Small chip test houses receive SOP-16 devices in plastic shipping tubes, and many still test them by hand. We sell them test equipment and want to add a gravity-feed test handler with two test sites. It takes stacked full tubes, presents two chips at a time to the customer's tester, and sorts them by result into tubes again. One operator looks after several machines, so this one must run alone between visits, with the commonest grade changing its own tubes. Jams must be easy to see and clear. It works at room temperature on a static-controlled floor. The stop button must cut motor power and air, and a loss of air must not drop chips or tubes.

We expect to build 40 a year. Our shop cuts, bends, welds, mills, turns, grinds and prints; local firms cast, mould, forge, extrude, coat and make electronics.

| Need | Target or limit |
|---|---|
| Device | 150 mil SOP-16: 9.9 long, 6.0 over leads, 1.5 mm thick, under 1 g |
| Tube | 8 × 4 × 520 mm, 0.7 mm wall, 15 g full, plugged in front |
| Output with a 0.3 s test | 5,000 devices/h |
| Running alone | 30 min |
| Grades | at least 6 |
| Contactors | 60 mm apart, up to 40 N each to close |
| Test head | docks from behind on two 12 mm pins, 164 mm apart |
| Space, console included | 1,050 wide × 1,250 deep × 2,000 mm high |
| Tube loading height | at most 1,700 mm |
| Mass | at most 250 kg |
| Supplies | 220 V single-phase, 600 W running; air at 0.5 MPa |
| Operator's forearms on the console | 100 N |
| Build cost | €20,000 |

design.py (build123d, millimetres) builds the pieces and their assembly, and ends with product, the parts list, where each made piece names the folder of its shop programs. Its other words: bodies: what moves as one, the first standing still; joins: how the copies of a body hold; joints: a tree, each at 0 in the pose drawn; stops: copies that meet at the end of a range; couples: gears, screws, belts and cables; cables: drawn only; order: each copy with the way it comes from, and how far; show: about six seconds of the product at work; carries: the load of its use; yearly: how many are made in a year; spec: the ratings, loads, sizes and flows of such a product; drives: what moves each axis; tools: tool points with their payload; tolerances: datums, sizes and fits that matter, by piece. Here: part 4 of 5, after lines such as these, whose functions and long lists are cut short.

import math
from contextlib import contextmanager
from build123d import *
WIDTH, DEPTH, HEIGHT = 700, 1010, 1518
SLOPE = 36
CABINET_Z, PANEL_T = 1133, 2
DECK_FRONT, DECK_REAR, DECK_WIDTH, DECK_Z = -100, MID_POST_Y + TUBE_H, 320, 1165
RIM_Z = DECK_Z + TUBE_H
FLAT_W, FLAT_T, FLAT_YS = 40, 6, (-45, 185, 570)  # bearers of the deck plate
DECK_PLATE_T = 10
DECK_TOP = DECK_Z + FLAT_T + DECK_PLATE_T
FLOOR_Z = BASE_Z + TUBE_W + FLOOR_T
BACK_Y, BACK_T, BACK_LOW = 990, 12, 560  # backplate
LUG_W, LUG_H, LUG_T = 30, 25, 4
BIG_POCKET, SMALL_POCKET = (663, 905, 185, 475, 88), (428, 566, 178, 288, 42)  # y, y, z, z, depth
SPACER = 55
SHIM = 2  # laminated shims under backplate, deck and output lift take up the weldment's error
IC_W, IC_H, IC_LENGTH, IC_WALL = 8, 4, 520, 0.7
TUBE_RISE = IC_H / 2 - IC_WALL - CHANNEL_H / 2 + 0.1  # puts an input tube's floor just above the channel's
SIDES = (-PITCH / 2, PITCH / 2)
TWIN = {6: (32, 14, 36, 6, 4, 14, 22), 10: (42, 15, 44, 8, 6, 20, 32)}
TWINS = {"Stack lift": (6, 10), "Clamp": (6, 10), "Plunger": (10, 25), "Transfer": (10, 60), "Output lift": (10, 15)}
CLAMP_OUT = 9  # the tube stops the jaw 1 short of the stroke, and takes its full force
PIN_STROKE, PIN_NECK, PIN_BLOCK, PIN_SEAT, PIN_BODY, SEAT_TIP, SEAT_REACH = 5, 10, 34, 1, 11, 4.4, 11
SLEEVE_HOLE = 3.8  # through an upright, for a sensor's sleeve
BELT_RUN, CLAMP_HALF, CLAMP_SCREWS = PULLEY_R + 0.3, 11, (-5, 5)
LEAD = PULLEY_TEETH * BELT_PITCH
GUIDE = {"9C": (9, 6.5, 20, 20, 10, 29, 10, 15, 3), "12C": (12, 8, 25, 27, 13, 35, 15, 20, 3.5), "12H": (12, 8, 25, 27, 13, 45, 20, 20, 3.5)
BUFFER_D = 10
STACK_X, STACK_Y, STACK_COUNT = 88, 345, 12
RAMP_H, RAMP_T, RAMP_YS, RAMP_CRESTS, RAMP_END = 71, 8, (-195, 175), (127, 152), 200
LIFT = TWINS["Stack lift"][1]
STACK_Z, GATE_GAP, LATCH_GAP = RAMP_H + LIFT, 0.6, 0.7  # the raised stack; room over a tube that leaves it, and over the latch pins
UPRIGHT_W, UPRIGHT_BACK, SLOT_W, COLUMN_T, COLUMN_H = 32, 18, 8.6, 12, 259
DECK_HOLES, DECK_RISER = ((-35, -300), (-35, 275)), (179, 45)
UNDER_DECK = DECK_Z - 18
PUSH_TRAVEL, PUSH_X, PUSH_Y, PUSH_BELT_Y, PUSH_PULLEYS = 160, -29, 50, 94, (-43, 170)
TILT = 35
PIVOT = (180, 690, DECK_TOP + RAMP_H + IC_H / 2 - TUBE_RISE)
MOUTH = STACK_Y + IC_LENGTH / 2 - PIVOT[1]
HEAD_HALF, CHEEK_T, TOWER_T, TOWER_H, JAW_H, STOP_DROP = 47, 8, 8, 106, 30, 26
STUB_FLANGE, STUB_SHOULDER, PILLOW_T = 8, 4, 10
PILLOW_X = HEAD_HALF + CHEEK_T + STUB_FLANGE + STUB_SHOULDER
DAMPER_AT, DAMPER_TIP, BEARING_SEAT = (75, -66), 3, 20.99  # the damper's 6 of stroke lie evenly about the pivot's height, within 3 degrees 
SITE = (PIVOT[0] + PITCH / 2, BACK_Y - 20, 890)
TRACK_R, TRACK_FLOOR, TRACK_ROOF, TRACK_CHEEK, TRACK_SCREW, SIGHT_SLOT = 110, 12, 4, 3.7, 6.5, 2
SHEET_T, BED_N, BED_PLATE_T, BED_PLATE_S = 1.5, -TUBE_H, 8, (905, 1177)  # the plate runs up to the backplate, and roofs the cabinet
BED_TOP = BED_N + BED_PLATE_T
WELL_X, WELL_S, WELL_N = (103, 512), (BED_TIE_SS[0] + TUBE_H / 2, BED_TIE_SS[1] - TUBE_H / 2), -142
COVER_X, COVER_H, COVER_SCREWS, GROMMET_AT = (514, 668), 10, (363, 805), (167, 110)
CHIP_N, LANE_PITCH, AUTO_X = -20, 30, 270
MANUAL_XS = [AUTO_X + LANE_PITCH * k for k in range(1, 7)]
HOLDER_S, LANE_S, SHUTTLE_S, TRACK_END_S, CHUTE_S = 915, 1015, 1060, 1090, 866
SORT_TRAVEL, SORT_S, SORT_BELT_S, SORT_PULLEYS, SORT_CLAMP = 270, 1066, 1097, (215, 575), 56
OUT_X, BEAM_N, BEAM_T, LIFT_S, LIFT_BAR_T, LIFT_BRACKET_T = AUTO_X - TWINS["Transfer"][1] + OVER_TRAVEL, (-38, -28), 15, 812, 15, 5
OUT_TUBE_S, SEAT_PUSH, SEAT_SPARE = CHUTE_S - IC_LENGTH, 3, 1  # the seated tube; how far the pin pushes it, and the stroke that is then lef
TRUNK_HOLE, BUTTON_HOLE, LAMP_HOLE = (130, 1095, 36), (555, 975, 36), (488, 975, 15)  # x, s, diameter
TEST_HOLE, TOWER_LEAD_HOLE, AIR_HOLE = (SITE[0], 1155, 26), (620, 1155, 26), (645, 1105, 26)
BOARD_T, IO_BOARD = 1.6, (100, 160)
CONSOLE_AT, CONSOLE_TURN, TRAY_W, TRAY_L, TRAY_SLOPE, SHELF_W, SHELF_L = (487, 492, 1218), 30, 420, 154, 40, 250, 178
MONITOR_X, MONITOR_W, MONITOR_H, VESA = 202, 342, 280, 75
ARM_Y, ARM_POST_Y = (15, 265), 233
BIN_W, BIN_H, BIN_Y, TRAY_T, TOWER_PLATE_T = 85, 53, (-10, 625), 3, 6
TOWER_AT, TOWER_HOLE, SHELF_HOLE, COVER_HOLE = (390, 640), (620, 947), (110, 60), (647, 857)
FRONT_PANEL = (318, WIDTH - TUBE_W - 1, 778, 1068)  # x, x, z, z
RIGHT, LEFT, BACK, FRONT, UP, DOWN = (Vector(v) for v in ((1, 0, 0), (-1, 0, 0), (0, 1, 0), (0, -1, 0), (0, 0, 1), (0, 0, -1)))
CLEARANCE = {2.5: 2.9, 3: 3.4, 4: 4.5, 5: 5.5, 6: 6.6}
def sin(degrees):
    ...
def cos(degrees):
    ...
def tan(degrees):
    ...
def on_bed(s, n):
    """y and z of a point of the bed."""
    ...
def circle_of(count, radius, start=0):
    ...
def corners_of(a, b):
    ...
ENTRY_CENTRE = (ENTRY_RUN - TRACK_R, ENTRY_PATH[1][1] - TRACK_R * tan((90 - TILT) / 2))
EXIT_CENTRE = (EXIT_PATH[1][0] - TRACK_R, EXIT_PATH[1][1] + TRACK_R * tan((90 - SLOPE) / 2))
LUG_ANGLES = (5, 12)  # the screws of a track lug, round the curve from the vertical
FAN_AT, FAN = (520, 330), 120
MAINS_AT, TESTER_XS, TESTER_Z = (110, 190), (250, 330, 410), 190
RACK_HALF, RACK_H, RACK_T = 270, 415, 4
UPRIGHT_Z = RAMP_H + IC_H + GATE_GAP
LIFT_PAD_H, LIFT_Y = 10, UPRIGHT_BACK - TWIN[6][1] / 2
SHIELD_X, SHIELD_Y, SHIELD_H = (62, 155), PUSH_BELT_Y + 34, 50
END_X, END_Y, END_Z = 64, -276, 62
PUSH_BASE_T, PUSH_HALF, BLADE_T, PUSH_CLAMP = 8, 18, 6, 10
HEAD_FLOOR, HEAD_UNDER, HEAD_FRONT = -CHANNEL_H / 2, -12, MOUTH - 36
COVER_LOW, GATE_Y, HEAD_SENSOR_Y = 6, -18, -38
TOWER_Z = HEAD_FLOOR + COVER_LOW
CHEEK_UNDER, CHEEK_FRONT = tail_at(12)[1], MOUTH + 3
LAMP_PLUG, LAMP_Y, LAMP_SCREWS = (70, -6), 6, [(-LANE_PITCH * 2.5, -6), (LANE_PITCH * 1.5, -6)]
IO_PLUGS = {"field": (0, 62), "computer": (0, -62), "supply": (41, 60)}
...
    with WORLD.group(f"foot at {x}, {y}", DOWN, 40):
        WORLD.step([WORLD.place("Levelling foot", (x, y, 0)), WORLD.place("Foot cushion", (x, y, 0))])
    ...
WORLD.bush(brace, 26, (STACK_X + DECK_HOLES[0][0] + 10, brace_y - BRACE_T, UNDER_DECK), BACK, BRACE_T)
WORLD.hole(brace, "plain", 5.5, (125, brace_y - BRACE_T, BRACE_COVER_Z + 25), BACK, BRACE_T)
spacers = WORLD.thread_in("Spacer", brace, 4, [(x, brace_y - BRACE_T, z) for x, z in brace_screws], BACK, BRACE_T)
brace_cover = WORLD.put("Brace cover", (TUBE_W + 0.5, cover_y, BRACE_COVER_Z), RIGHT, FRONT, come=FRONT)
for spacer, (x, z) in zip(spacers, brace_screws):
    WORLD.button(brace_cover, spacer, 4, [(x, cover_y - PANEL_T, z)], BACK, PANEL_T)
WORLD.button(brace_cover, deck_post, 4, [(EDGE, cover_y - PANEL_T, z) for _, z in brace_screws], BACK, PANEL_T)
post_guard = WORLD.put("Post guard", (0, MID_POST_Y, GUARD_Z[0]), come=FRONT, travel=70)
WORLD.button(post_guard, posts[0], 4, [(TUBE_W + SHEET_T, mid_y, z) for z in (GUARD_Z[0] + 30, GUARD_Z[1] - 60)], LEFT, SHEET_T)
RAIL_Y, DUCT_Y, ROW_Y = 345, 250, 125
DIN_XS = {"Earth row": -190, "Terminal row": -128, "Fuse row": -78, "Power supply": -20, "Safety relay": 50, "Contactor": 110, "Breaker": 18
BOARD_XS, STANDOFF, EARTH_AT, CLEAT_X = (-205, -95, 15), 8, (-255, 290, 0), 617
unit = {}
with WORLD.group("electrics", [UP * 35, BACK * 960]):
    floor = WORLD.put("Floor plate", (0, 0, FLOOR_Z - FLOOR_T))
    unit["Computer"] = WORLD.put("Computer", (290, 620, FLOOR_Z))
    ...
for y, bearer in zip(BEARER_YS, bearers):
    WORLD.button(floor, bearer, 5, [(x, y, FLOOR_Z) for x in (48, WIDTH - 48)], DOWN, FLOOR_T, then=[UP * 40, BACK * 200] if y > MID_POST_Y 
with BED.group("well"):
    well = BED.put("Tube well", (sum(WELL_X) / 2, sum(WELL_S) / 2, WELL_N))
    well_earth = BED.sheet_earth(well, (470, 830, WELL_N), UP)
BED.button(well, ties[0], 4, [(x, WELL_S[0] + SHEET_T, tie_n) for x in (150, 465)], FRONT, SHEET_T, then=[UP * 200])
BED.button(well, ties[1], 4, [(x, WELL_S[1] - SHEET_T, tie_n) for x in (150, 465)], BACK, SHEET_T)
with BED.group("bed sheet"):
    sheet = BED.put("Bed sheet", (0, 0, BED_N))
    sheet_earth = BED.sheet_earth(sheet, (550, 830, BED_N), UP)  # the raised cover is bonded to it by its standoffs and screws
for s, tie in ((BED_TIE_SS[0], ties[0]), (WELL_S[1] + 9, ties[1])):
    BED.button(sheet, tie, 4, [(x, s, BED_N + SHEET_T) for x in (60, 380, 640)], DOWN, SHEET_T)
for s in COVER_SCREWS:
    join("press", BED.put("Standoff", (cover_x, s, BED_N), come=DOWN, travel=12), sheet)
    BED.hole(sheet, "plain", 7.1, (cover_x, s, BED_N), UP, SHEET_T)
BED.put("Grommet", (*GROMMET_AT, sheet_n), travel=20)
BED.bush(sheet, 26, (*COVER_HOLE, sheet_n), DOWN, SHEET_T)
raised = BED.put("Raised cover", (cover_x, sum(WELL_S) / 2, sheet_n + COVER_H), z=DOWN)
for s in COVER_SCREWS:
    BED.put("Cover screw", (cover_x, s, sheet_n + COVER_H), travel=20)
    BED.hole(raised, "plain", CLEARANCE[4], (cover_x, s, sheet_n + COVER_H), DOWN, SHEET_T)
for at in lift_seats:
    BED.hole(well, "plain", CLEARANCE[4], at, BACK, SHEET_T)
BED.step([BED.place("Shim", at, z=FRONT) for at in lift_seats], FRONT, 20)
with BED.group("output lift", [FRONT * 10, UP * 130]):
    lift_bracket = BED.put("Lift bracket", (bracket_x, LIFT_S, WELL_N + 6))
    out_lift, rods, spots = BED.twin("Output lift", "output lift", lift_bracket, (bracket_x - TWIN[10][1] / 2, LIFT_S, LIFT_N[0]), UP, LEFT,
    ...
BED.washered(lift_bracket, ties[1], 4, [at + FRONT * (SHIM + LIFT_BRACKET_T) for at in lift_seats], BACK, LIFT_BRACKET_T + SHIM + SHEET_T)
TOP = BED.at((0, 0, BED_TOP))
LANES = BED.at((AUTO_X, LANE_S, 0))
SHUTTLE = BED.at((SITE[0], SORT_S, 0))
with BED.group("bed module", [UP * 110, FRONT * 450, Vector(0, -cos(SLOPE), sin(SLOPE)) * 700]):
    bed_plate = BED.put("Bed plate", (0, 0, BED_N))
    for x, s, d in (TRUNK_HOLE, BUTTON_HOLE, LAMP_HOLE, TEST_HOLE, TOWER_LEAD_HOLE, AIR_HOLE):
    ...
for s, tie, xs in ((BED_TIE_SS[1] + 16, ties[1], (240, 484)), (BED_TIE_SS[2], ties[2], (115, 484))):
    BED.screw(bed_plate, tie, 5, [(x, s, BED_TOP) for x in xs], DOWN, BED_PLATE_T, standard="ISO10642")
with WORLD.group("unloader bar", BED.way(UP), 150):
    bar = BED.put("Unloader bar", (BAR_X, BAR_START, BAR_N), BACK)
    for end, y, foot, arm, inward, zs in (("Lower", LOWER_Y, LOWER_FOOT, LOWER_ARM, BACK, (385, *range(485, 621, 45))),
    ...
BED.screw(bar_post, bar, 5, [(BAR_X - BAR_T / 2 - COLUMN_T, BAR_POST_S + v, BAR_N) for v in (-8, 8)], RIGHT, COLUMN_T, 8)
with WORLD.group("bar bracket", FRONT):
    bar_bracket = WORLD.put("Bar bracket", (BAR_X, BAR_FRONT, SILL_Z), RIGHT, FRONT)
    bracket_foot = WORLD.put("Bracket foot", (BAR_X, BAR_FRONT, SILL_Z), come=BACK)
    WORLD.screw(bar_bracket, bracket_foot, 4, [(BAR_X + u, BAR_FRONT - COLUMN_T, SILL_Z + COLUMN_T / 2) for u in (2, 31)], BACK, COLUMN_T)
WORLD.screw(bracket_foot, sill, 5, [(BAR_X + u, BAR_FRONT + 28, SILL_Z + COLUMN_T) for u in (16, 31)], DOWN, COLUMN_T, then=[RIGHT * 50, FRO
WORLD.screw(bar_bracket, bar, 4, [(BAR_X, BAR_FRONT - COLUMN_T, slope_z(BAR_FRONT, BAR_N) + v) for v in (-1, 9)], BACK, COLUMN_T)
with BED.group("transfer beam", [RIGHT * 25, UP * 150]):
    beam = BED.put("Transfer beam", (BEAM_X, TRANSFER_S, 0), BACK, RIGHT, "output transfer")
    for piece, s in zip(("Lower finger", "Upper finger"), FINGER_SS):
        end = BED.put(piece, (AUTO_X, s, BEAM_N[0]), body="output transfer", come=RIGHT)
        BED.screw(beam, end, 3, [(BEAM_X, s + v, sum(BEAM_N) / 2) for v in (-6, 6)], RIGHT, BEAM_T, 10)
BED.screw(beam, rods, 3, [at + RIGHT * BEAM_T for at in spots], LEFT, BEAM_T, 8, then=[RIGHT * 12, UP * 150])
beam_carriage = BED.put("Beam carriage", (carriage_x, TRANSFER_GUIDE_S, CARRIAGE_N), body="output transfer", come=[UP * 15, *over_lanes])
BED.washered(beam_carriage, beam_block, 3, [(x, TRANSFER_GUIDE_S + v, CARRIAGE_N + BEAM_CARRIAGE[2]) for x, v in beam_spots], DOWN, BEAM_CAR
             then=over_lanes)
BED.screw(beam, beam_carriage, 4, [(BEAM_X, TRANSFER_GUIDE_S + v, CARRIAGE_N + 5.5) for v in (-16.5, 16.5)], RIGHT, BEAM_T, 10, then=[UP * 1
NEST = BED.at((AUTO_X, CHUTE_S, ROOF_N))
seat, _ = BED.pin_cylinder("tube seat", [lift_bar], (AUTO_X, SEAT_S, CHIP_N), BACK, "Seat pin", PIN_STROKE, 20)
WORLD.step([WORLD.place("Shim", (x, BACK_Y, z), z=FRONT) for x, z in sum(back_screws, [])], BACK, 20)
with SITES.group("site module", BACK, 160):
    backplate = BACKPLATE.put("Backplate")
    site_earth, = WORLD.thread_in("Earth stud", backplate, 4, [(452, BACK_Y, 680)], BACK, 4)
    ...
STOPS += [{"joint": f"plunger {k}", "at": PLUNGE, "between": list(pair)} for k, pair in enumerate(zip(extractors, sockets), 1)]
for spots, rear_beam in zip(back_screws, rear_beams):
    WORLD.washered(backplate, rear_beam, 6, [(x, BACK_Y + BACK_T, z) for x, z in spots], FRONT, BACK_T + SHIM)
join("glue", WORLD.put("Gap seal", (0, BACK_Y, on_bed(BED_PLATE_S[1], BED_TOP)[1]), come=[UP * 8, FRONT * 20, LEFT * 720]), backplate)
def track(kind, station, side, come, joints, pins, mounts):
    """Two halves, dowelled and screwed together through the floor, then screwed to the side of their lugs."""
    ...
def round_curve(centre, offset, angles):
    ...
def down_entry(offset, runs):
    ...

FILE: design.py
for side, x in zip((-1, 1), SIDES):
    track("Exit", SITES.at((x, 0, 0)), side, [RIGHT * side * 62, Vector(0, -60, 70), RIGHT * side * 600] if side < 0 else RIGHT,
          round_curve(EXIT_CENTRE, TRACK_SCREW, (-22, -51)), round_curve(EXIT_CENTRE, TRACK_SCREW, (-17, -46)),
          [(lugs[1], round_curve(EXIT_CENTRE, TRACK_SCREW, [-a for a in LUG_ANGLES]))])

# 7. The loader is built on the deck plate, which is shimmed in z, and shifted in its wide holes, until its stand meets the entry tracks.
# The lifts let the stack down, and the pusher moves the lowest tube out under the uprights by PUSH_STEP. The lifts then take the rest off the blade,
# and the latch pins go in under both ends of the lowest, so that no pin has to enter a tube or part two of them.
LATCH_Z, COLUMN_Y = STACK_Z - LATCH_GAP - 1, UPRIGHT_BACK + COLUMN_T
UNDER, PUSH_STEP = -DECK_PLATE_T, 10
deck_screws = [[(x, y) for x in (60, 200)] for y in FLAT_YS]
WORLD.step([WORLD.place("Shim", (*at, DECK_TOP + UNDER - SHIM)) for at in sum(deck_screws, [])], UP, 70)

with LOADER.group("deck module", UP, 200):
    deck = LOADER.put("Deck plate", (0, 0, UNDER))
    for at in (*DECK_HOLES, DECK_RISER):
        LOADER.bush(deck, 30, (*at, 0), DOWN, DECK_PLATE_T)
    half = GUIDE["12C"][5] / 2
    slider, spots = LOADER.at((0, PUSH_Y, 0)).guide("Pusher", deck, PUSH_X - half, PUSH_X, "pusher", 6)
    buffers = LOADER.thread_in("Buffer", deck, 4, [(PUSH_X - half - BUFFER_D / 2, PUSH_Y, 0), (PUSH_X + PUSH_TRAVEL + half + BUFFER_D / 2, PUSH_Y, 0)], DOWN, 6)
    STOPS += [{"joint": "pusher", "at": at, "between": [slider, buffer]} for at, buffer in zip((0, PUSH_TRAVEL), buffers)]
    stepper, stepper_rotor, clamp = LOADER.at((0, PUSH_BELT_Y, 0)).belt_drive("Pusher", deck, DECK_PLATE_T, PUSH_PULLEYS, PUSH_X + PUSH_CLAMP)
    home_sensor = LOADER.thread_in("Sensor", deck, 4, [(PUSH_X, PUSH_Y - 12, UNDER)], UP, 8)
    clamp_y, push_z = PUSH_BELT_Y - BELT_RUN, GUIDE["12C"][4]
    base = LOADER.put("Pusher base", (PUSH_X, PUSH_Y, push_z), body="pusher")
    LOADER.washered(base, slider, 3, [(x, PUSH_Y + v, push_z + PUSH_BASE_T) for x, v in spots], DOWN, PUSH_BASE_T, 3)
    LOADER.screw(base, clamp, 3, [(PUSH_X + PUSH_CLAMP, clamp_y + v, push_z + PUSH_BASE_T) for v in CLAMP_SCREWS], DOWN, PUSH_BASE_T, 4.5)
    blade = LOADER.put("Pusher blade", (PUSH_X + PUSH_HALF, PUSH_Y, push_z), BACK, RIGHT, "pusher")
    LOADER.screw(blade, base, 3, [(PUSH_X + PUSH_HALF + BLADE_T, PUSH_Y + v, push_z + PUSH_BASE_T / 2) for v in (-4, 4)], LEFT, BLADE_T)
    LOADER.axis("pusher", "slide", FRAME, (PUSH_X, PUSH_Y, push_z), RIGHT, (0, PUSH_TRAVEL))
    DRIVES.append({"joint": "pusher", "by": [stepper, stepper_rotor], "rated": round(0.45 * 2000 * math.pi / LEAD), "peak": round(0.6 * 2000 * math.pi / LEAD),
                   "speed": 200})
    for piece, y in zip(("Front ramp", "Rear ramp"), RAMP_YS):
        LOADER.screw(deck, LOADER.put(piece, (0, y + RAMP_T / 2, 0), RIGHT, FRONT), 4, [(x, y, UNDER) for x in (10, 170)], UP, DECK_PLATE_T, 10)

    shield = LOADER.put("Belt shield", (0, SHIELD_Y + RAMP_T, 0), RIGHT, FRONT, come=BACK, travel=25)
    LOADER.screw(deck, shield, 4, [(x, SHIELD_Y + RAMP_T / 2, UNDER) for x in (SHIELD_X[0] + 15, SHIELD_X[1] - 25)], UP, DECK_PLATE_T, 10)
    for at in ((90, -228), (107, -247), (117, -228)):  # spare holes
        LOADER.hole(deck, "plain", CLEARANCE[5], (*at, 0), DOWN, DECK_PLATE_T)
    stack_lifts, latches, stack_sensors = [], [], []
    for end, outward in (("front", FRONT), ("rear", BACK)):
        END = LOADER.at(outward * IC_LENGTH / 2, RIGHT * outward.Y)
        with END.group(f"{end} stack guide"):
            column = END.put("Stack column", (0, COLUMN_Y, 0), RIGHT, FRONT)
            body, rods, spots = END.twin("Stack lift", f"{end} stack lift", column, (0, LIFT_Y, STACK_Z - LIFT_PAD_H), UP, FRONT, LIFT, 50)
            pad = END.put("Lift pad", (0, 0, STACK_Z - LIFT_PAD_H), body=f"{end} stack lift")
            END.screw(pad, rods, 3, [at + UP * 4 for at in spots], DOWN, 4, standard="ISO10642")
            upright = END.put("Stack upright", (0, 0, UPRIGHT_Z))
            END.screw(column, upright, 5, [(0, COLUMN_Y, z) for z in (125, 238)], FRONT, COLUMN_T, 8)
            latch, _ = END.pin_cylinder(f"{end} stack latch", [column, upright], (0, COLUMN_Y, LATCH_Z), FRONT, "Stop pin", PIN_STROKE, 100)
            END.hole(upright, "plain", SLEEVE_HOLE, (0, UPRIGHT_BACK, LATCH_Z + 17), FRONT, UPRIGHT_BACK)
            # The short sleeve of the slant sensors brings the eye up to the tubes' ends, and stays behind the slot's floor
            stack_sensors += END.thread_in("Slant sensor", column, 4, [(0, COLUMN_Y, LATCH_Z + 17)], FRONT, COLUMN_T - 2)
        END.washered(deck, column, 5, [(x, COLUMN_Y - COLUMN_T / 2, UNDER) for x in (-9, 9)], UP, DECK_PLATE_T, 10)  # set to the tubes' length
        stack_lifts.append(body)
        latches.append(latch)
    end_sensors = []
    with LOADER.group("end sensors"):
        end_stand = LOADER.put("End stand", (END_X, END_Y + RAMP_T, 0), RIGHT, FRONT)
        for x in SIDES:
            end_sensors.append(LOADER.put("Block sensor", (END_X + x, END_Y, END_Z), RIGHT, FRONT, come=FRONT))
            LOADER.screw(end_sensors[-1], end_stand, 3, [(END_X + x + u, END_Y - 15, END_Z - 8) for u in (-9, 9)], BACK, 15, 5, sunk=3)
    LOADER.screw(deck, end_stand, 3, [(END_X + u, END_Y + RAMP_T / 2, UNDER) for u in (-4, 4)], UP, DECK_PLATE_T)
    deck_valves = LOADER.manifold(deck, (165, -48, 0), FRONT, UP, 7)

    stop_bolts = []
    for piece, (x, y), top in (("Stop bolt", (HEAD_HALF + CHEEK_T / 2, 24), -STOP_DROP), ("Level stop bolt", (HEAD_HALF + CHEEK_T / 2, -72), CHEEK_UNDER),
                               ("Damper bolt", DAMPER_AT, DAMPER_TIP)):
        with LEVEL.group(f"stop screw at {y}", UP, 20):
            stop_bolts.append(LEVEL.put(piece, (x, y, top - BOLT_HEAD)))
            LEVEL.put("Stop nut", (x, y, DECK_TOP - PIVOT[2]), come=DOWN, travel=20)
        LEVEL.hole(deck, "tapped", 8, (x, y, DECK_TOP - PIVOT[2]), DOWN, DECK_PLATE_T)

    stand = LEVEL.put("Track stand", (0, 47, DECK_TOP - PIVOT[2]), come=BACK)
    LEVEL.screw(deck, stand, 5, [(x, 47, DECK_TOP - PIVOT[2] + UNDER) for x in (-14, 14)], UP, DECK_PLATE_T, 10)
for spots, flat in zip(deck_screws, flats):
    WORLD.washered(deck, flat, 5, [(*at, DECK_TOP) for at in spots], DOWN, DECK_PLATE_T + SHIM, 6, "ISO7380")

# 8. The entry tracks join the deck to the sites; the tilt head stands at their top
for side, x in zip((-1, 1), SIDES):
    track("Entry", LEVEL.at((x, 0, 0)), side, [Vector(0, -cos(TILT), sin(TILT)) * 27, UP * 400],
          down_entry(-TRACK_SCREW, (26, 110, 200, 280)) + round_curve(ENTRY_CENTRE, -TRACK_SCREW, [20]),
          down_entry(-TRACK_SCREW, [36]) + round_curve(ENTRY_CENTRE, -TRACK_SCREW, [28]),
          [(stand, down_entry(-TRACK_SCREW, (54, 68))), (lugs[0], round_curve(ENTRY_CENTRE, -TRACK_SCREW, LUG_ANGLES))])

clamps, jaws, cheeks, pillows = [], [], [], []
with HEAD.group("tilt unit", UP, 150):
    head_bed = HEAD.put("Head bed", body="tilt")
    vibrator = HEAD.put("Vibrator", (0, -33, HEAD_UNDER), body="tilt", come=DOWN)
    HEAD.screw(vibrator, head_bed, 4, [(x, -26 - 7, HEAD_UNDER - 5) for x in (-38, 38)], UP, 5, 5)
    head_cover = HEAD.put("Head cover", (0, 0, HEAD_FLOOR), body="tilt")
    HEAD.dowels(head_bed, head_cover, [(x, -30, HEAD_FLOOR) for x in (-14, 14)], DOWN)
    HEAD.screw(head_cover, head_bed, 3, [(x, -62, TOWER_Z) for x in (-40, 0, 40)], DOWN, COVER_LOW)
    HEAD.screw(head_cover, head_bed, 4, [(0, -12, HEAD_FLOOR + PIN_BLOCK)], DOWN, PIN_BLOCK, 6)
    gates = [HEAD.pin_cylinder(f"head gate {k}", [head_cover], (x, GATE_Y, HEAD_FLOOR + PIN_BLOCK), DOWN, "Stop pin", 0)[0] for k, x in enumerate(SIDES, 1)]
    head_sensors = HEAD.deep_sensors(head_cover, [(x, HEAD_SENSOR_Y, HEAD_FLOOR + PIN_BLOCK) for x in SIDES], DOWN)
    with HEAD.group("clamp tower"):
        tower = HEAD.put("Clamp tower", (0, MOUTH + TOWER_T, 0), RIGHT, FRONT, "tilt")
        for k, x in enumerate(SIDES, 1):
            body, rods, spots = HEAD.twin("Clamp", f"clamp {k}", tower, (x, MOUTH - TWIN[6][1] / 2, TUBE_RISE + JAW_H), DOWN, FRONT, CLAMP_OUT, 50,
                                          travel=(-CLAMP_OUT, 0))
            jaws.append(HEAD.put("Clamp jaw", (x, MOUTH - TWIN[6][1] / 2, TUBE_RISE), body=f"clamp {k}", come=FRONT))
            HEAD.screw(jaws[-1], rods, 3, [at + DOWN * 20 for at in spots], UP, 20, 5, sunk=12)
            clamps.append(body)
        hose_bridge = HEAD.put("Hose bridge", (0, MOUTH, TOWER_H), body="tilt")
        HEAD.button(hose_bridge, tower, 3, [(x, MOUTH + TOWER_T / 2, TOWER_H + 4) for x in (-20, 20)], DOWN, 4)
    for piece, out in (("Left cheek", LEFT), ("Right cheek", RIGHT)):
        face = out.X * (HEAD_HALF + CHEEK_T)
        cheeks.append(HEAD.put(piece, (min(face, out.X * HEAD_HALF), 0, 0), BACK, RIGHT, "tilt", out))
        HEAD.screw(cheeks[-1], head_bed, 4, [(face, y, (HEAD_FLOOR + HEAD_UNDER) / 2) for y in (-74, -20)], -out, CHEEK_T, 6)
        HEAD.screw(cheeks[-1], tower, 4, [(face, MOUTH + TOWER_T / 2, z) for z in (32, 92)], -out, CHEEK_T, 6)
        AXLE = HEAD.at((face, 0, 0), BACK * out.X, out)
        stub_shaft = AXLE.put("Stub shaft", body="tilt", travel=20)
        AXLE.screw(stub_shaft, cheeks[-1], 3, [(*at, STUB_FLANGE) for at in circle_of(3, 10.5, 30)], DOWN, STUB_FLANGE)
        PILLOW = LEVEL.at((out.X * PILLOW_X, 0, 0), BACK * out.X, out)
        with PILLOW.group(f"{piece.split()[0].lower()} pillow block", UP, 40):
            pillows.append(PILLOW.put("Drive pillow block" if out is LEFT else "Idle pillow block"))
            outer_ring, inner_ring = PILLOW.place("Bearing outer ring"), PILLOW.place("Bearing inner ring", body="tilt")
            PILLOW.step([outer_ring, inner_ring], DOWN, 10)
            join("press", outer_ring, pillows[-1])
            join("press", inner_ring, stub_shaft)
            if out is LEFT:
                actuator = PILLOW.place("Tilt actuator", (0, 0, PILLOW_T), LEFT, DOWN)
                tilt_rotor = AXLE.place("Tilt rotor", (0, 0, ACTUATOR_SHAFT), LEFT, DOWN, "tilt")
                PILLOW.step([actuator, tilt_rotor], UP, 30)
                PILLOW.screw(pillows[-1], actuator, 4, [(*at, 0) for at in circle_of(3, 21, 90)], UP, PILLOW_T, 6)
        for angle, radius in ((90, 3.5), (210, 3.98)) * (out is LEFT):  # one on the shaft's flat, one on its round; with thread locker
            radial = Vector(cos(angle), sin(angle))
            AXLE.set_screw(stub_shaft, 5, 10, radial * radius + UP * STUB_FLANGE / 2, -radial, 14 - radius)
    damper_block = HEAD.put("Damper block", (*DAMPER_AT, DAMPER_SEAT - 12), body="tilt", come=RIGHT)
    HEAD.screw(damper_block, cheeks[1], 4, [(DAMPER_AT[0] + 14, DAMPER_AT[1] + v, DAMPER_SEAT - 6) for v in (-11, 11)], LEFT,
               DAMPER_AT[0] + 14 - HEAD_HALF - CHEEK_T, 7)
    damper = HEAD.thread_in("Damper", damper_block, 14, [(*DAMPER_AT, DAMPER_SEAT)], DOWN, DAMPER_THREAD)[0]
for pillow, side in zip(pillows, (-1, 1)):
    LEVEL.screw(deck, pillow, 5, [(side * (PILLOW_X + PILLOW_T / 2), side * y, DECK_TOP - PIVOT[2] + UNDER) for y in (-9, 26)], UP, DECK_PLATE_T, 10)
LEVEL.axis("tilt", "hinge", FRAME, (0, 0, 0), RIGHT, (0, TILT))
STOPS += [{"joint": "tilt", "at": at, "between": [cheeks[1], bolt]} for at, bolt in zip((0, TILT), stop_bolts)]
DRIVES.append({"joint": "tilt", "by": [actuator, tilt_rotor], "rated": 3.7, "peak": 3.7, "speed": 35, "brake": True})

site_valves = WORLD.manifold(backplate, (66, BACK_Y, 850), UP, FRONT, 8, [UP * 50, RIGHT * 60, BACK * 120])
DUCT = WORLD.at((50, BACK_Y, 998), UP, FRONT)
DUCT.button(DUCT.put("Short duct"), backplate, 4, [(x, 0, 2) for x in (-45, 45)], DOWN, 2, then=[UP * 90, BACK * 100])

# 9. Panels, bin, tower and console
x0, x1, z0, z1 = FRONT_PANEL
panel_y, panel_screws = BACK_Y - SPACER, [(x, z) for x in (x0 + 12, x1 - 12) for z in (z0 + 30, z1 - 12)]
spacers = WORLD.thread_in("Spacer", backplate, 4, [(x, BACK_Y, z) for x, z in panel_screws], BACK, 6)
with WORLD.group("front panel", FRONT, 60):
    front_panel = WORLD.put("Front panel", (0, panel_y, 0), RIGHT, FRONT)
    regulator = WORLD.put("Regulator", (568, panel_y - PANEL_T, 942), RIGHT, FRONT, come=FRONT)
    WORLD.button(front_panel, regulator, 4, [(568 + u, panel_y, 952) for u in (-14, 14)], FRONT, PANEL_T)
for spacer, (x, z) in zip(spacers, panel_screws):
    WORLD.button(front_panel, spacer, 4, [(x, panel_y - PANEL_T, z)], BACK, PANEL_T)

with WORLD.group("left panel", LEFT):
    left_panel = WORLD.put("Left panel", (0, 0, 0), BACK, RIGHT)
    left_earth = earth_point(WORLD, (PANEL_T, 880, 420), RIGHT, UP, left_panel)
with WORLD.group("right panel", RIGHT):
    right_panel = WORLD.put("Right panel", (WIDTH - PANEL_T, 0, 0), BACK, RIGHT)
    POCKETS = [WORLD.at((WIDTH - PANEL_T - depth, (y0 + y1) / 2, (z0 + z1) / 2), BACK, RIGHT) for y0, y1, z0, z1, depth in (BIG_POCKET, SMALL_POCKET)]
    pockets = [weld(piece, (0, 0, 0), RIGHT, UP, DOWN, right_panel, station=pocket) for piece, pocket in zip(("Air pocket", "Switch pocket"), POCKETS)]
    panel_earth = earth_point(WORLD, (WIDTH - PANEL_T, 612, 200), LEFT, UP, right_panel)
    air_unit = POCKETS[0].put("Air unit", (-62, 55, SHEET_T))
    POCKETS[0].button(pockets[0], air_unit, 5, [(x, 55, 0) for x in (-72, -7)], UP, SHEET_T)
    POCKETS[0].bush(pockets[0], 26, (75, 55, SHEET_T), DOWN, SHEET_T)
    for u in (-15, 15):
        POCKETS[1].bush(pockets[1], 15, (u, 30, SHEET_T), DOWN, SHEET_T)
    isolator = POCKETS[1].put("Isolator", (0, 30, SHEET_T))
    POCKETS[1].button(pockets[1], isolator, 4, [(x, 30, 0) for x in (-45, 45)], UP, SHEET_T, 9)
for panel, inward, seats in zip((left_panel, right_panel), (RIGHT, LEFT), side_lugs):
    for lug, head in seats:
        WORLD.button(panel, lug, 4, [head], inward, PANEL_T, LUG_T)
REAR = WORLD.at((0, DEPTH, 0), RIGHT, FRONT)
with REAR.group("rear panel", DOWN):
    rear_panel = REAR.put("Rear panel")
    rear_earth = earth_point(REAR, (612, 300, PANEL_T), UP, BACK, rear_panel)
    fan = REAR.put("Fan", (*FAN_AT, PANEL_T))
    REAR.button(rear_panel, fan, 4, [(FAN_AT[0] + u, FAN_AT[1] + v, 0) for u, v in corners_of(105, 105)], UP, PANEL_T)
    tester_plugs = []
    for x in TESTER_XS:
        tester_plugs.append(REAR.put("Tester plug", (x, TESTER_Z, PANEL_T)))
        REAR.button(rear_panel, tester_plugs[-1], 3, [(x + u, TESTER_Z, 0) for u in (-23.52, 23.52)], UP, PANEL_T)
    gland = REAR.put("Mains gland", (*MAINS_AT, 0), z=DOWN, come=DOWN)
    REAR.put("Gland nut", (*MAINS_AT, PANEL_T))
for lug, head in rear_lugs:
    WORLD.button(rear_panel, lug, 4, [head], FRONT, PANEL_T, LUG_T)

cover_z = CABINET_Z + PANEL_T
top_cover = WORLD.put("Top cover", (0, 0, CABINET_Z), come=BACK, travel=280)
WORLD.bush(top_cover, 15, (*TOWER_HOLE, cover_z), DOWN, PANEL_T)
WORLD.button(top_cover, top_beam, 4, [(x, mid_y, cover_z) for x in (360, 650)], DOWN, PANEL_T)
for x, top_side in zip(RAIL_XS, top_sides):
    WORLD.button(top_cover, top_side, 4, [(x, 880, cover_z)], DOWN, PANEL_T)

bin_copy = WORLD.put("Tube bin", (DECK_WIDTH + BIN_W / 2, sum(BIN_Y) / 2, DECK_Z), come=RIGHT)
WORLD.button(bin_copy, right_rim, 4, [(DECK_WIDTH + SHEET_T, y, DECK_Z + 42) for y in (40, 440, 540)], LEFT, SHEET_T)

post_at = CONSOLE.point((MONITOR_X, ARM_POST_Y, 0))
arm_z = -TRAY_T - EDGE
with WORLD.group("console arm"):
    console_foot = WORLD.put("Console foot", (post_at.X, post_at.Y, cover_z))
    post = weld("Console post", (MONITOR_X, ARM_POST_Y, cover_z + FLAT_T - CONSOLE_AT[2]), UP, BACK, UP, console_foot, station=CONSOLE)
    arm = weld("Console arm", (MONITOR_X, ARM_Y[0], arm_z), BACK, RIGHT, UP, post, station=CONSOLE)
    for y, out in zip(ARM_Y, (FRONT, BACK)):
        weld("Tube cap", (MONITOR_X, y, arm_z), UP, out, out, arm, station=CONSOLE)
    arm_steps = BENCH[-1]
WORLD.screw([console_foot, top_cover], top_beam, 6, [(post_at.X + u, mid_y + v, cover_z + FLAT_T) for u, v in corners_of(132, 32)], DOWN, FLAT_T + PANEL_T)
tray_copy = CONSOLE.put("Console tray", come=[RIGHT * 70, UP * 80])
CONSOLE.bush(tray_copy, 26, (*SHELF_HOLE, 0), DOWN, TRAY_T)
CONSOLE.button(tray_copy, arm, 5, [(MONITOR_X + u, 40, 0) for u in (-18, 18)], DOWN, TRAY_T, 11)

TOWER = WORLD.at((*TOWER_AT, RIM_Z))
tower_base = TOWER.place("Tower base")
TOWER.step([tower_base, TOWER.place("Tower pole", (0, 0, 12)), TOWER.place("Tower body"),
            *(TOWER.place(f"{colour} lens", (0, 0, z)) for colour, z in zip(("Green", "Amber", "Red"), TOWER_TIERS))])
TOWER.screw(tower_base, tower_plate, 4, [(*at, 4) for at in circle_of(3, 34, 90)], DOWN, 4, TOWER_PLATE_T, sunk=5)

monitor_stand = CONSOLE.put("Monitor stand", (MONITOR_X, STAND_Y, 0))
CONSOLE.button([monitor_stand, tray_copy], arm, 5, [(MONITOR_X + u, STAND_Y - 45, 5) for u in (-18, 18)], DOWN, 5 + TRAY_T)
console_earth, = CONSOLE.thread_in("Earth stud", monitor_stand, 4, [(MONITOR_X - 37, STAND_Y + 18, 5)], DOWN, 4)
monitor_at = (MONITOR_X, STAND_Y - MONITOR_T, MONITOR_Z)
monitor = CONSOLE.place("Monitor", monitor_at)
CONSOLE.step([monitor, CONSOLE.place("Screen", monitor_at)], FRONT)
CONSOLE.screw(monitor_stand, monitor, 4, [(MONITOR_X + u, STAND_Y + 4, MONITOR_Z + v) for u, v in corners_of(VESA, VESA)], FRONT, 4)
TRAY = Station(CONSOLE.frame * Location((0, 0, 0), (TRAY_SLOPE, 0, 0)) * Location((0, -TRAY_L, 0)))
keyboard = TRAY.put("Keyboard", (3 + KEYBOARD[0] / 2, TRAY_T, 0))
trackball = TRAY.place("Trackball", (358, TRAY_T, 0))
TRAY.step([trackball, TRAY.place("Ball", Vector(358, TRAY_T, 0) + Vector(BALL_AT))])
join("rests", tray_copy, keyboard, trackball)

# The rivet nuts are set as soon as frame and console arm are welded and coated
arm_steps += RIVETING.pop(arm)
ORDER[frame_welded:frame_welded] = sum(RIVETING.values(), [])

for x in (180, 245):
    join("rests", BED.tube("Input tube", (x, WELL_S[0] + 2 * SHEET_T, WELL_N + SHEET_T + IC_H / 2), [RIGHT * 150, UP * 200]), well)
stack = [LOADER.tube("Input tube", (0, -IC_LENGTH / 2, STACK_Z + IC_H * (k + 0.5)), travel=280) for k in range(STACK_COUNT)]
held = [HEAD.tube("Clear tube", (x, MOUTH - IC_LENGTH, TUBE_RISE), FRONT, 60, "tilt") for x in SIDES]
manual = [BED.tube("Clear tube", (x, LANE_S - IC_LENGTH, CHIP_N), FRONT, 120) for x in MANUAL_XS]
join("clamp", comb, *manual)
rise = Vector(0, tan(SLOPE), 1) * IC_H
empties = [BED.tube("Empty tube", Vector(OUT_X, OUT_TUBE_S + 0.5, BEAM_N[1] + IC_H / 2) + rise * k, Vector(0, sin(SLOPE), cos(SLOPE)), 410) for k in range(3)]
for pile in (stack, empties):
    for lower, upper in zip(pile, pile[1:]):
        join("rests", upper, lower)


# ---------------------------------------------------------------- cables and hoses
#
# Supply rails
#   220 V, 10 A: gland > isolator > breaker > line filter > terminal row > computer (1.2 A), monitor (0.1 A), 24 V supply (1.3 A),
#       and through the contactor the servo drive (2.7 A peak). The terminal row carries mains only, and its cables have three cores of 1 mm2.
#   Earth: terminal row > earth row > a wire each to studs on the electrical panel, the frame, the left, right and rear panels, the bed plate,
#       the bed sheet with its raised cover, the well, the backplate with its tracks, and the monitor's stand.
#   24 V, 10 A: supply > fuse row > safety relay (fused at 4 A), three interface boards (0.6 A each, fused at 1 A) and fan (fused at 0.5 A).
#       The feed to the fuse row has two cores of 1 mm2. Mains and 24 V lie on either side of the duct's divider.
#   24 V safe, 4 A: safety relay > contactor coil, stepper driver (2 A) and dump valve. The stop button opens both channels of the relay,
#       which cuts both motors and the air; the blue button resets it. Without air, every gate, pad and latch is shut by its spring.
#       Pilot check valves keep the air in the tilt actuator and the tube clamps.
#   Air, 0.5 MPa: filter-regulator > deck manifold, bed manifold, and through the front regulator the site manifold.
#       Each cylinder has a valve of its own, the distributor two; a single-acting one leaves the valve's second port plugged.
#       The distributor's first valve feeds its rod side, through a regulator, or its front stage; the second feeds its rear stage, which gives the middle.
# Drivers and inputs
#   Sorter servo and its encoder: servo drive, one cable each; its limit and home sensors go to the drive too. Pusher stepper: stepper driver.
#   Both drivers take step and direction from the computer's motion card, to which the pusher's home sensor has a lead of its own.
#   Board 1, by one multicore to the site manifold: singulators, distributor, plungers, stop pins, sorter gates, and their sensors and reed switches.
#       It also takes the signal tower.
#   Board 2, to the deck manifold: stack lifts and latches, clamps, head gates, vibrator, tilt, their reed switches, stack, tube and chip sensors.
#   Board 3, to the bed manifold: output transfer, lift and seat, their reed switches, lane counters, empty-tube sensor.
#       It also takes the lamp board and the green and red buttons.
#   Each button has a lead of four cores of 0.25 mm2: the stop button's for its two channels, a lit one's for its contact and its lamp.
#   Monitor, keyboard, trackball, and the tester's start, bin and end lines: computer.
#   Each test socket: one 16-core lead to its own plug in the rear panel, for the tester.

CABLES = []
HOSE, PIN_HOSE, LEAD_WIRE, TWO_CORE, FOUR_CORE, POWER_CORD, TRUNK = 4, 3.2, 2.5, 4, 4.2, 6, 8
BLACK_SHEATH, GREY_SHEATH, BLUE_SHEATH, EARTH_SHEATH = "#141416 rubber", "#8c8f90 rubber", "#2848a0 rubber", "#8fb020 rubber"
PLUGGED = (HOSE, None)


def port(copy, at, way=UP):
    """Where a cable leaves a copy: its body, its point and its direction."""
    return BODY_OF[copy], place_of(copy).point(at), place_of(copy).way(way)


def along(station, *points, body=FRAME):
    return [(body, station.point(at)) for at in points]


def lane(k, pitch=5.4):
    """The kth cable's place in a bundle."""
    radius, angle = pitch * 0.62 * math.sqrt(k), 137.5 * k
    return Vector(1, -1, 0).normalized() * radius * cos(angle) + Vector(1, 1, -2).normalized() * radius * sin(angle)


def beside(corners, shift):
    return [(body, point + shift) for body, point in corners]

def lay(d, start, via, end, finish=BLACK_SHEATH):
    """A cable from port to port, bent round the corners via. A corner on no body is a free loop between two that move."""
    stub = 3.2 * d
    corners = [start[:2], (start[0], start[1] + start[2] * stub), *via, (end[0], end[1] + end[2] * stub), end[:2]]
    corners = [corners[0], *(b for a, b, c in zip(corners, corners[1:], corners[2:]) if (b[1] - a[1]).get_angle(c[1] - b[1]) > 0.5 or a[0] != c[0]),
               corners[-1]]
    legs = [b[1] - a[1] for a, b in zip(corners, corners[1:])]
    turns = [0, *(tan(a.get_angle(b) / 2) for a, b in zip(legs, legs[1:])), 0]
    room = [leg.length / max(a + b, 0.01) for leg, a, b in zip(legs, turns, turns[1:])]
    through = [[start[0], numbers(start[1]), numbers(start[2])]]
    for k, (body, corner) in list(enumerate(corners))[1:-1]:
        reach = turns[k] * min(room[k - 1], room[k], 5 * d + 10 if body else math.inf)
        for leg, sign in ((legs[k - 1], -1), (legs[k], 1)):
            point = corner + leg.normalized() * sign * reach
            if (point - Vector(through[-1][1])).length > 1 and (point - end[1]).length > 1:
                through.append([body or corners[k + sign][0], numbers(point), numbers(leg.normalized())])
    CABLES.append({"d": d, "finish": finish, "through": [*through, [end[0], numbers(end[1]), numbers(-end[2])]]})


def pin_port(copy):
    return [(PIN_HOSE, port(copy, PIN_PORT, DOWN)), PLUGGED]


def sensor_leads(*sensors):
    return [(LEAD_WIRE, port(copy, (0, 0, SENSOR_H))) for copy in sensors]


def twin_ports(copy):
    """Two hoses, and the lead of the reed switches."""
    bore, stroke = TWINS[piece_of(copy).removesuffix(" cylinder")]
    _, thick, length, _, _, pitch, _ = TWIN[bore]
    middle = -(length + stroke) / 2
    return [*((PIN_HOSE, port(copy, (x, thick / 2 + 8, middle), BACK)) for x in (-pitch / 2, pitch / 2)),
            (LEAD_WIRE, port(copy, (pitch / 2 - 2, thick / 2, middle - 8), BACK))]


class Manifold:
    """Hands out its valves' ports and its inputs in turn; first gives the corners next to a port."""

    def __init__(self, copy, first, plug=RIGHT, supply=RIGHT):
        self.copy, self.first, self.air, self.inputs = copy, first, list(AIR_PORTS), list(INPUT_PORTS)
        self.supply, self.plug = port(copy, (65 * supply.X, -15 * supply.X, 7), supply), port(copy, (53 * plug.X, 20, 22), plug)

    def serve(self, ends, via=(), own=lambda point: [], lanes=0):
        taken = [(d, end, (self.inputs if d == LEAD_WIRE else self.air).pop(0)) for d, end in ends]
        for k, (d, end, at) in enumerate((entry for entry in taken if entry[1]), lanes):
            lay(d, port(self.copy, at), along(place_of(self.copy), *self.first(*at)) + beside(via, lane(k)) + own(end[1]), end)


# Deck: the hoses drop through the window beside the manifold and run under the plate


def through_window(x, y, z):
    row, drop = x + 4 * (y in (-12, 25)), -46 if y > 0 else -52
    return [(x, y, 43), (row, -5, 54)] * (y > 0) + [(row, drop, 54), (row, drop, -30)]  # low, under the way of the empty tubes


deck_hub = Manifold(deck_valves, through_window, LEFT, LEFT)
front_hole, rear_hole = (LOADER.point((*at, 0)) for at in DECK_HOLES)
for lift, latch, eye, hole, out in zip(stack_lifts, latches, stack_sensors, (front_hole, rear_hole), (-1, 1)):
    rising = along(WORLD, *[(hole.X + 10, y, UNDER_DECK) for y in (250, 170) if out < 0], (hole.X, hole.Y, UNDER_DECK), (hole.X, hole.Y, DECK_TOP + 31))
    deck_hub.serve(twin_ports(lift), rising, lambda p: along(WORLD, (hole.X + 3, p.Y - out * 14, p.Z + 14)) if out < 0 else along(WORLD,
            (hole.X + 8, p.Y - 14, p.Z)))
    deck_hub.serve(pin_port(latch) + sensor_leads(eye), rising[:-1], lambda p: along(WORLD, (hole.X - 4, hole.Y, p.Z - 32), (p.X - 28, p.Y + out * 10, p.Z)), 3)
deck_hub.serve([(LEAD_WIRE, port(copy, (0, -15, 9), FRONT)) for copy in end_sensors],
               along(WORLD, *((front_hole.X + 10, y, UNDER_DECK) for y in (250, 170)), (front_hole.X, front_hole.Y, UNDER_DECK)),
               lambda p: along(WORLD, (front_hole.X + 4, front_hole.Y - 4, DECK_TOP + 8), (STACK_X, front_hole.Y - 4, DECK_TOP + 8),
                               (p.X, p.Y - 6, DECK_TOP + 8)), 5)
behind_head = along(WORLD, (PIVOT[0], 400, UNDER_DECK + 4), (PIVOT[0], 775, UNDER_DECK + 4), (PIVOT[0], 775, PIVOT[2] - 20))
head_loop = [(None, WORLD.point((PIVOT[0], 775, PIVOT[2] + 95)))]


def over_tower(point):
    x = point.X - PIVOT[0]
    return along(HEAD, (0.4 * x, -48, 112), (0.4 * x, -70, 147), (0.6 * x, -112, 147), (x, -110, 112), (x, -117, 85), body="tilt")


deck_hub.serve(twin_ports(clamps[0]) + twin_ports(clamps[1]), behind_head + head_loop, over_tower)
deck_hub.serve(pin_port(gates[0]) + pin_port(gates[1]) + sensor_leads(*head_sensors), behind_head + head_loop, lambda p: [("tilt", p + HEAD.way(UP) * 30)], 6)
deck_hub.serve([(HOSE, port(vibrator, (0, 12, -40), BACK)), PLUGGED], along(WORLD, (130, 400, UNDER_DECK), (130, 770, UNDER_DECK), (130, 770, DECK_TOP + 14)),
               lambda p: [(FRAME, Vector(130, 715, DECK_TOP + 14)), (None, Vector(PIVOT[0], 705, DECK_TOP + 14))])
deck_hub.serve([(HOSE, port(actuator, (33, y, -22), RIGHT)) for y in (-7, 7)] + [(LEAD_WIRE, port(actuator, (ACTUATOR_D / 2, 0, -36), RIGHT))],
               along(WORLD, (81, 450, UNDER_DECK), (81, 770, UNDER_DECK)), lambda p: along(WORLD, (p.X, 770, p.Z)))

# Sites and sorter
site_hub = Manifold(site_valves, lambda x, y, z: [(x, y, 82 + y / 2)])
for k, (ends, z) in enumerate(((pin_port(singulators[0]) + pin_port(singulators[1]) + sensor_leads(*feed_sensors), 965),
                               (pin_port(stop_pins[0]) + pin_port(stop_pins[1]) + sensor_leads(*site_sensors), 850))):
    site_hub.serve(ends, along(WORLD, (108, 895, z)), lambda p: along(WORLD,
            (p.X - 12 * (z < p.Z - 15), 895 + 14 * (z < p.Z - 15), z + (p.Z - z) * (z > p.Z - 25))))
site_hub.serve(twin_ports(plungers[0]) + twin_ports(plungers[1]), along(WORLD, (108, 890, 835)), lambda p: along(WORLD, (p.X, p.Y, 835)))
site_hub.serve([(HOSE, port(shifter, at, BACK)) for at in SHIFT_PORTS] + [PLUGGED, (LEAD_WIRE, port(shifter, (0, 9.5, 45), BACK))],
               along(WORLD, (108, 900, 1020), (255, 900, 1020), (270, 952, 1015)), lambda p: along(WORLD, (p.X, p.Y, 1012)))
sorter_middle = SITE[0] + SORT_TRAVEL / 2
site_hub.serve(pin_port(sort_gates[0]) + pin_port(sort_gates[1]) + sensor_leads(*shuttle_sensors),
               along(WORLD, (100, 845, 935), (sorter_middle + 20, 845, 935),
                     (sorter_middle + 20, 845, 890)) + [(None, WORLD.point((sorter_middle + 20, 825, 820)))],
               lambda p: [("sorter", p + BED.way(UP) * 36)])

# Bed
bed_hub = Manifold(bed_valves, lambda x, y, z: [(x, y, 69)], supply=LEFT)
bed_hub.serve(twin_ports(transfer), along(BED, (75, 965, 14)))
into_well = along(BED, (75, 965, 14), (75, 860, 0), (WELL_X[0] + 14, 840, -20), (WELL_X[0] + 14, LIFT_S, -92))
bed_hub.serve(twin_ports(out_lift), into_well, lambda p: [(FRAME, p + LEFT * 50)])
bed_hub.serve(pin_port(seat), into_well + along(BED, (WELL_X[0] + 14, 278, -108), (AUTO_X - 50, 278, -108)),
              lambda p: [(None, BED.point((AUTO_X + 10, 278, -108))), ("output lift", BED.point((AUTO_X, 280, -50)))], 3)
bed_hub.serve(sensor_leads(*empties_sensor), along(BED, (75, 965, 14), (104, 860, 24), (114, 640, 24), (108, 420, 44), (130, 350, 32)) + along(WORLD,
        (OUT_X - 25, 228, 340)))
bed_hub.serve(sensor_leads(*lane_sensors), along(BED, (125, 1035, 16), (AUTO_X - 25, 1035, 16)), lambda p: [(FRAME, p + BED.way(Vector(-14, -9, 15)))])

# Cabinet: the wires between the units lie in the duct
FRONTS = {**{piece: sizes[2] for piece, sizes in DIN_UNITS.items()}, **{piece: sizes[2] for piece, sizes in BOXES.items()}}


def terminal(piece, u=0, v=0):
    return port(unit[piece], (u, v, FRONTS[piece]))


def socket(board, plug="field", u=0):
    return port(boards[board - 1], (IO_PLUGS[plug][0] + u, IO_PLUGS[plug][1], BOARD_T + 9))


def rack_point(point):
    return Station(RACK.frame.inverse()).point(point)


def panel_wire(k, side, d, start, end, finish):
    y, z = DUCT_Y + side * (4 + 6 * (k % 2)), 8 + 6 * (k // 2)
    ends = [rack_point(at[1] + at[2] * 3.2 * d) for at in (start, end)]
    ends = [[(p.X, y + math.copysign(22, p.Y - y), max(p.Z, 62)), (p.X, y, max(p.Z, 62)), (p.X, y, z)][p.Z > 62:] for p in ends]
    lay(d, start, along(RACK, *ends[0], *ends[1][::-1]), end, finish)


MAINS = [terminal("Terminal row", u, v) for v in (-12, 12) for u in (-13, 0, 13)]
EARTH = [terminal("Earth row", u, v) for v in (12, -12) for u in range(-30, 31, 12)]
FUSED = [terminal("Fuse row", u, -12) for u in range(-16, 17, 8)]
MAINS_WIRES = [(terminal("Breaker", 0, -14), terminal("Line filter", 0, 40)), (terminal("Line filter", 14, -40), MAINS[2]),
               (MAINS[1], terminal("Power supply", 20, -14)),
               (MAINS[0], terminal("Contactor", -12, -14)), (terminal("Contactor", -20, -14), terminal("Servo drive", 18, 62))]
LOW_WIRES = [(FUSED[4], terminal("Safety relay", -6, -14)), (terminal("Safety relay", 0, -14), terminal("Contactor", 12, -14)),
             (terminal("Safety relay", 6, -14), terminal("Stepper driver", 0, 52)), *((FUSED[k], socket(k, "supply")) for k in (1, 2, 3))]
for wires, side, d, finish in ((MAINS_WIRES, 1, POWER_CORD, BLACK_SHEATH), (LOW_WIRES, -1, TWO_CORE, BLUE_SHEATH)):
    for k, (start, end) in enumerate(wires):
        panel_wire(k, side, d, start, end, finish)
lay(POWER_CORD, terminal("Power supply", -20, 14), along(RACK, (DIN_XS["Fuse row"], RAIL_Y + 14, 133)), terminal("Fuse row", 0, 12), BLUE_SHEATH)
lay(3, MAINS[3], [], EARTH[5], EARTH_SHEATH)
lay(3, EARTH[6], along(RACK, (EARTH_AT[0], RAIL_Y - 12, 57)), port(earth_stud, (0, 0, 12)), EARTH_SHEATH)

FLOOR_RUN, breaker_in = FLOOR_Z + 7, terminal("Breaker", 0, 14)
for u, x, end, via in ((-15, CLEAT_X + 5, port(gland, (0, 0, -8), DOWN), [(MAINS_AT[0], 945, FLOOR_RUN), (MAINS_AT[0], 945, MAINS_AT[1])]),
                       (15, CLEAT_X - 5, breaker_in, [(128, 890, FLOOR_RUN), (128, 935, 250), (breaker_in[1].X, 935, breaker_in[1].Z)])):
    start = port(isolator, (u, 0, 4), DOWN)
    lay(TRUNK, start, along(WORLD, (x, start[1].Y, start[1].Z), (x, start[1].Y, FLOOR_RUN), (x, via[0][1], FLOOR_RUN), *via), end)
pc_w = BOXES["Computer"][0]
over_rack = 44 + RACK.point((0, RACK_H, 0)).Z
for start, stud, way, via in ((EARTH[0], frame_earth, LEFT, [(550, 905, 461), (600, 974, 420)]),
                              (EARTH[7], rear_earth, FRONT, [(538, 905, 437), (612, 950, 309)]),
                              (EARTH[1], panel_earth, LEFT, [(538, 880, over_rack), (548, 830, over_rack), (548, 760, over_rack), (590, 640, 400),
                                                             (590, 612, 209)]),
                              (EARTH[11], site_earth, FRONT, [(490, 945, 437), (452, 945, 630), (452, BACK_Y - 5, 645)]),
                              (EARTH[10], left_earth, RIGHT, [(502, 955, 437), (70, 955, 437), (70, 880, 429)]),
                              (EARTH[4], bed_earth, RIGHT, [(502, 885, 461), (502, 885, 600), (450, 835, 650)]),
                              (EARTH[2], sheet_earth, LEFT, [(526, 870, 545), (526, 735, 545)]),
                              (EARTH[9], well_earth, RIGHT, [(519, 875, 437), (519, 875, 535), (519, 775, 535), (519, 758, 499)])):
    lay(3, start, along(WORLD, *via), port(stud, way * 5 + UP * 5, way), EARTH_SHEATH)
lay(POWER_CORD, MAINS[4], along(WORLD, (458, 880, over_rack), (536, 830, over_rack), (536, 760, over_rack - 30), (536, 735, 250)),
    port(unit["Computer"], (pc_w / 2, 100, 100), RIGHT))
for k, end in enumerate([*(socket(board, "computer") for board in (1, 2, 3)), terminal("Servo drive", 0, -62), terminal("Stepper driver", 0, -52)]):
    y = 900 + 12 * k + 14 * (k > 2)
    lay(6, port(unit["Computer"], (-pc_w / 2, 110 - 22 * k, 50), LEFT),
            along(WORLD, (48, 760, 128 + 7 * k), (48, y, 128 + 7 * k), (end[1].X - 45, y, 128 + 7 * k), (end[1].X, y + 25, end[1].Z))[:4 - (k == 3)], end,
            GREY_SHEATH)
lay(6, port(unit["Computer"], (-pc_w / 2, -10, 50), LEFT), along(WORLD, (48, 760, 170), (48, 955, 170), (TESTER_XS[0], 955, TESTER_Z)),
    port(tester_plugs[0], (0, 0, 14)), GREY_SHEATH)


def plumb_through(hole, shift=0):
    """Two points, under and over a grommet in the bed plate, that a cable passes upright."""
    y, z = on_bed(hole[1], BED_N + BED_PLATE_T / 2)
    return along(WORLD, (hole[0] + shift, y, z - 45), (hole[0] + shift, y, z + 30))


for test_socket, plug, x, shift in zip(sockets, tester_plugs[1:], TESTER_XS[1:], (-3, 3)):
    start = port(test_socket, (0, -16, 4), FRONT)
    lay(5, start, along(WORLD, (start[1].X, BACK_Y - 5, 841), (start[1].X, BACK_Y - 5, 815)) + plumb_through(TEST_HOLE, shift)[::-1]
        + along(WORLD, (x, 946, 630), (x, 946, 520), (x, 966, TESTER_Z)),
        port(plug, (0, 0, 14)), GREY_SHEATH)
lay(TWO_CORE, FUSED[0], along(WORLD, (424, 925, 437), (520, 960, 420)), port(fan, (0, 59, 25)))

# Trunks rise through the bed plate
n_below = BED_N - 45


def from_cabinet(hole, k, pitch=9):
    return beside(along(BED, (*hole[:2], n_below), (*hole[:2], BED_TOP + 60)), lane(k, pitch))


pocket_way = along(WORLD, (640, 859, 385), (570, 859, 385), (570, 890, 480))
air_outs = [port(air_unit, (70, v, 27), RIGHT) for v in (-9, 0, 9)]
to_deck = along(WORLD, (TRUNK_HOLE[0], 878, UNDER_DECK + 2), (TRUNK_HOLE[0], 480, UNDER_DECK + 2))
to_trunks = along(WORLD, (TRUNK_HOLE[0] + 70, 930, 530))
lay(6, terminal("Stepper driver", 0, 0), along(WORLD, (TRUNK_HOLE[0], 935, 400)) + from_cabinet(TRUNK_HOLE, 0) + to_deck, port(stepper, (36.5, 0, -32), RIGHT))
home_input = port(unit["Computer"], (-pc_w / 2, 22, 85), LEFT)
lay(LEAD_WIRE, home_input, along(WORLD, *((56, y, home_input[1].Z) for y in (home_input[1].Y, 945)), (TRUNK_HOLE[0] - 12, 945, 400))
    + from_cabinet(TRUNK_HOLE, 6) + beside(to_deck, lane(6, 9)), port(*home_sensor, (0, 0, SENSOR_H)))
for k, (d, start, via, end) in enumerate(((TRUNK, socket(2), [], deck_hub.plug), (6, air_outs[0], pocket_way, deck_hub.supply)), 1):
    x, y, z = end[1].X, STACK_Y + DECK_RISER[1] + 7 * (k - 1), UNDER_DECK - 10 * k
    climb = along(WORLD, (190, y, z), (x, y, z), (x, y, end[1].Z))
    lay(d, start, via + along(WORLD, (425, 930, 500)) + to_trunks + from_cabinet(TRUNK_HOLE, k) + beside(to_deck, lane(k, 9)) + climb, end)
lay(TRUNK, socket(1), along(WORLD, (500, 930, 490)) + to_trunks + from_cabinet(TRUNK_HOLE, 3) + along(WORLD, (112, 868, 900), (46, 890, 975)), site_hub.plug)
lay(6, air_outs[1], pocket_way + along(WORLD, (645, 927, 620)) + plumb_through(AIR_HOLE) + along(WORLD, (645, 918, 830), (645, 918, 948)),
    port(regulator, (36, 6, 15), RIGHT))
lay(6, port(regulator, (-36, 6, 15), LEFT), along(WORLD, (480, 900, 1045), (81, 900, 1045), (81, 983, 985)), site_hub.supply)
lay(4, port(air_unit, (62, 40, 25), RIGHT), pocket_way + along(WORLD, (400, 940, 470)), terminal("Safety relay", 0, 14))

# The bed's multicore runs in a spiral wrap, up the side of the bar; its air hose rises through the bed plate with the trunks
lay(14, socket(3, u=-18), along(WORLD, (240, 975, 290), (45, 975, 290), (45, 900, 200), (45, 420, FLOOR_Z + 10), (GROMMET_AT[0], 260, FLOOR_Z + 10),
                                (GROMMET_AT[0], 148, FLOOR_Z + 10))
    + along(BED, (*GROMMET_AT, 0), (124, 190, 38), (114, 400, 58), (125, 640, 32), (125, 800, 14), (112, 860, 34)), bed_hub.plug)
lay(6, air_outs[2], pocket_way + to_trunks + from_cabinet(TRUNK_HOLE, 4)[:1] + along(BED, (TRUNK_HOLE[0] - 6, TRUNK_HOLE[1] + 6, 5), (85, 1130, 5)),
    bed_hub.supply)

for k, (d, y) in enumerate(((6, -3.5), (5, 3.5))):
    lay(d, port(servo, (28, y, -63), RIGHT), along(WORLD, (500, 935 - 10 * k, 640), (218, 950, 520 - 10 * k)), terminal("Servo drive", 12 * k - 6, 10))
for k, (d, end) in enumerate(sensor_leads(*limit_sensors)):
    lay(d, terminal("Servo drive", -16, 5 * k), along(WORLD, (236, 945, 540), (end[1].X, 930, 660)), end)
for k, copy in enumerate(buttons):
    end = port(copy, (0, 0, -BUTTON_DEPTH), DOWN)
    relay = {"Stop button": 6, "Blue button": -6}.get(piece_of(copy))
    lay(FOUR_CORE, terminal("Safety relay", relay, 14) if relay else socket(3, u=4.2 * k - 12),
        along(WORLD, (315, 935, 310), (500, 930, 520))
        + beside(along(BED, (*BUTTON_HOLE[:2], n_below), (*BUTTON_HOLE[:2], BED_TOP + 6)), lane(k, 4.6) + LEFT * 3), end)
lay(5, socket(3, u=18), along(WORLD, (300, 935, 310), (480, 930, 520)) + along(BED, (*LAMP_HOLE[:2], n_below), (*LAMP_HOLE[:2], 12)),
    port(lamp_board, (*LAMP_PLUG, BOARD_T + 6)))
lay(5, socket(1, u=-18), along(WORLD, (560, 900, 420), (TOWER_HOLE[0], 930, 630)) + plumb_through(TOWER_LEAD_HOLE)
    + along(WORLD, (*TOWER_HOLE, 900), (*TOWER_HOLE, CABINET_Z + 38), (TOWER_AT[0], 850, CABINET_Z + 38), (*TOWER_AT, CABINET_Z + 38)),
    port(tower_base, (0, 0, 0), DOWN))

# Console: through the shelf, down the right post and through the bed
down_post = (along(CONSOLE, (*SHELF_HOLE, 30), (*SHELF_HOLE, -55)) + along(WORLD, (658, 738, 1120), (658, 738, 720)) + along(BED, (*COVER_HOLE, 16),
        (*COVER_HOLE, -100))
             + along(WORLD, (560, 720, 480), (560, 700, 290)))
under_screen = [(MONITOR_X + 22, STAND_Y - 56, 16), (MONITOR_X - 20, STAND_Y - 58, 16)]
for k, (d, start, via) in enumerate((*((6, port(monitor, (u, 10, -MONITOR_H / 2), DOWN), along(CONSOLE, *under_screen)[k:]) for k, u in enumerate((45, 20))),
                                     (3.5, port(keyboard, (-40, KEYBOARD[1], 9), BACK), []),
                                     (3.5, port(trackball, (8, 131, 8), BACK), along(CONSOLE, (250, 8, 8))),
                                     (3, port(console_earth, (-5, 0, 5), LEFT), along(CONSOLE, (125, STAND_Y + 18, 10))))):
    row = {1: MAINS[5], 4: EARTH[3]}.get(k)
    if row:
        lay(d, start, via + beside(down_post[:-2], lane(k, 6)) + along(WORLD, (560, 790, over_rack), (row[1].X, 880, over_rack)), row,
            EARTH_SHEATH if k == 4 else BLACK_SHEATH)
    else:
        lay(d, start, via + beside(down_post, lane(k, 6)), port(unit["Computer"], (pc_w / 2, 60 - 20 * k, 100), RIGHT))

# ---------------------------------------------------------------- pieces

STEEL, SHEET_STEEL, STAINLESS, ALUMINIUM, ACETAL = "mild steel S235", "steel DC01", "stainless steel 304", "aluminium 6061-T6", "acetal (POM)"
CREAM, NICKEL, BLACK = "#dde4d6 paint", "#a39d8e nickel", "#26282a plastic"
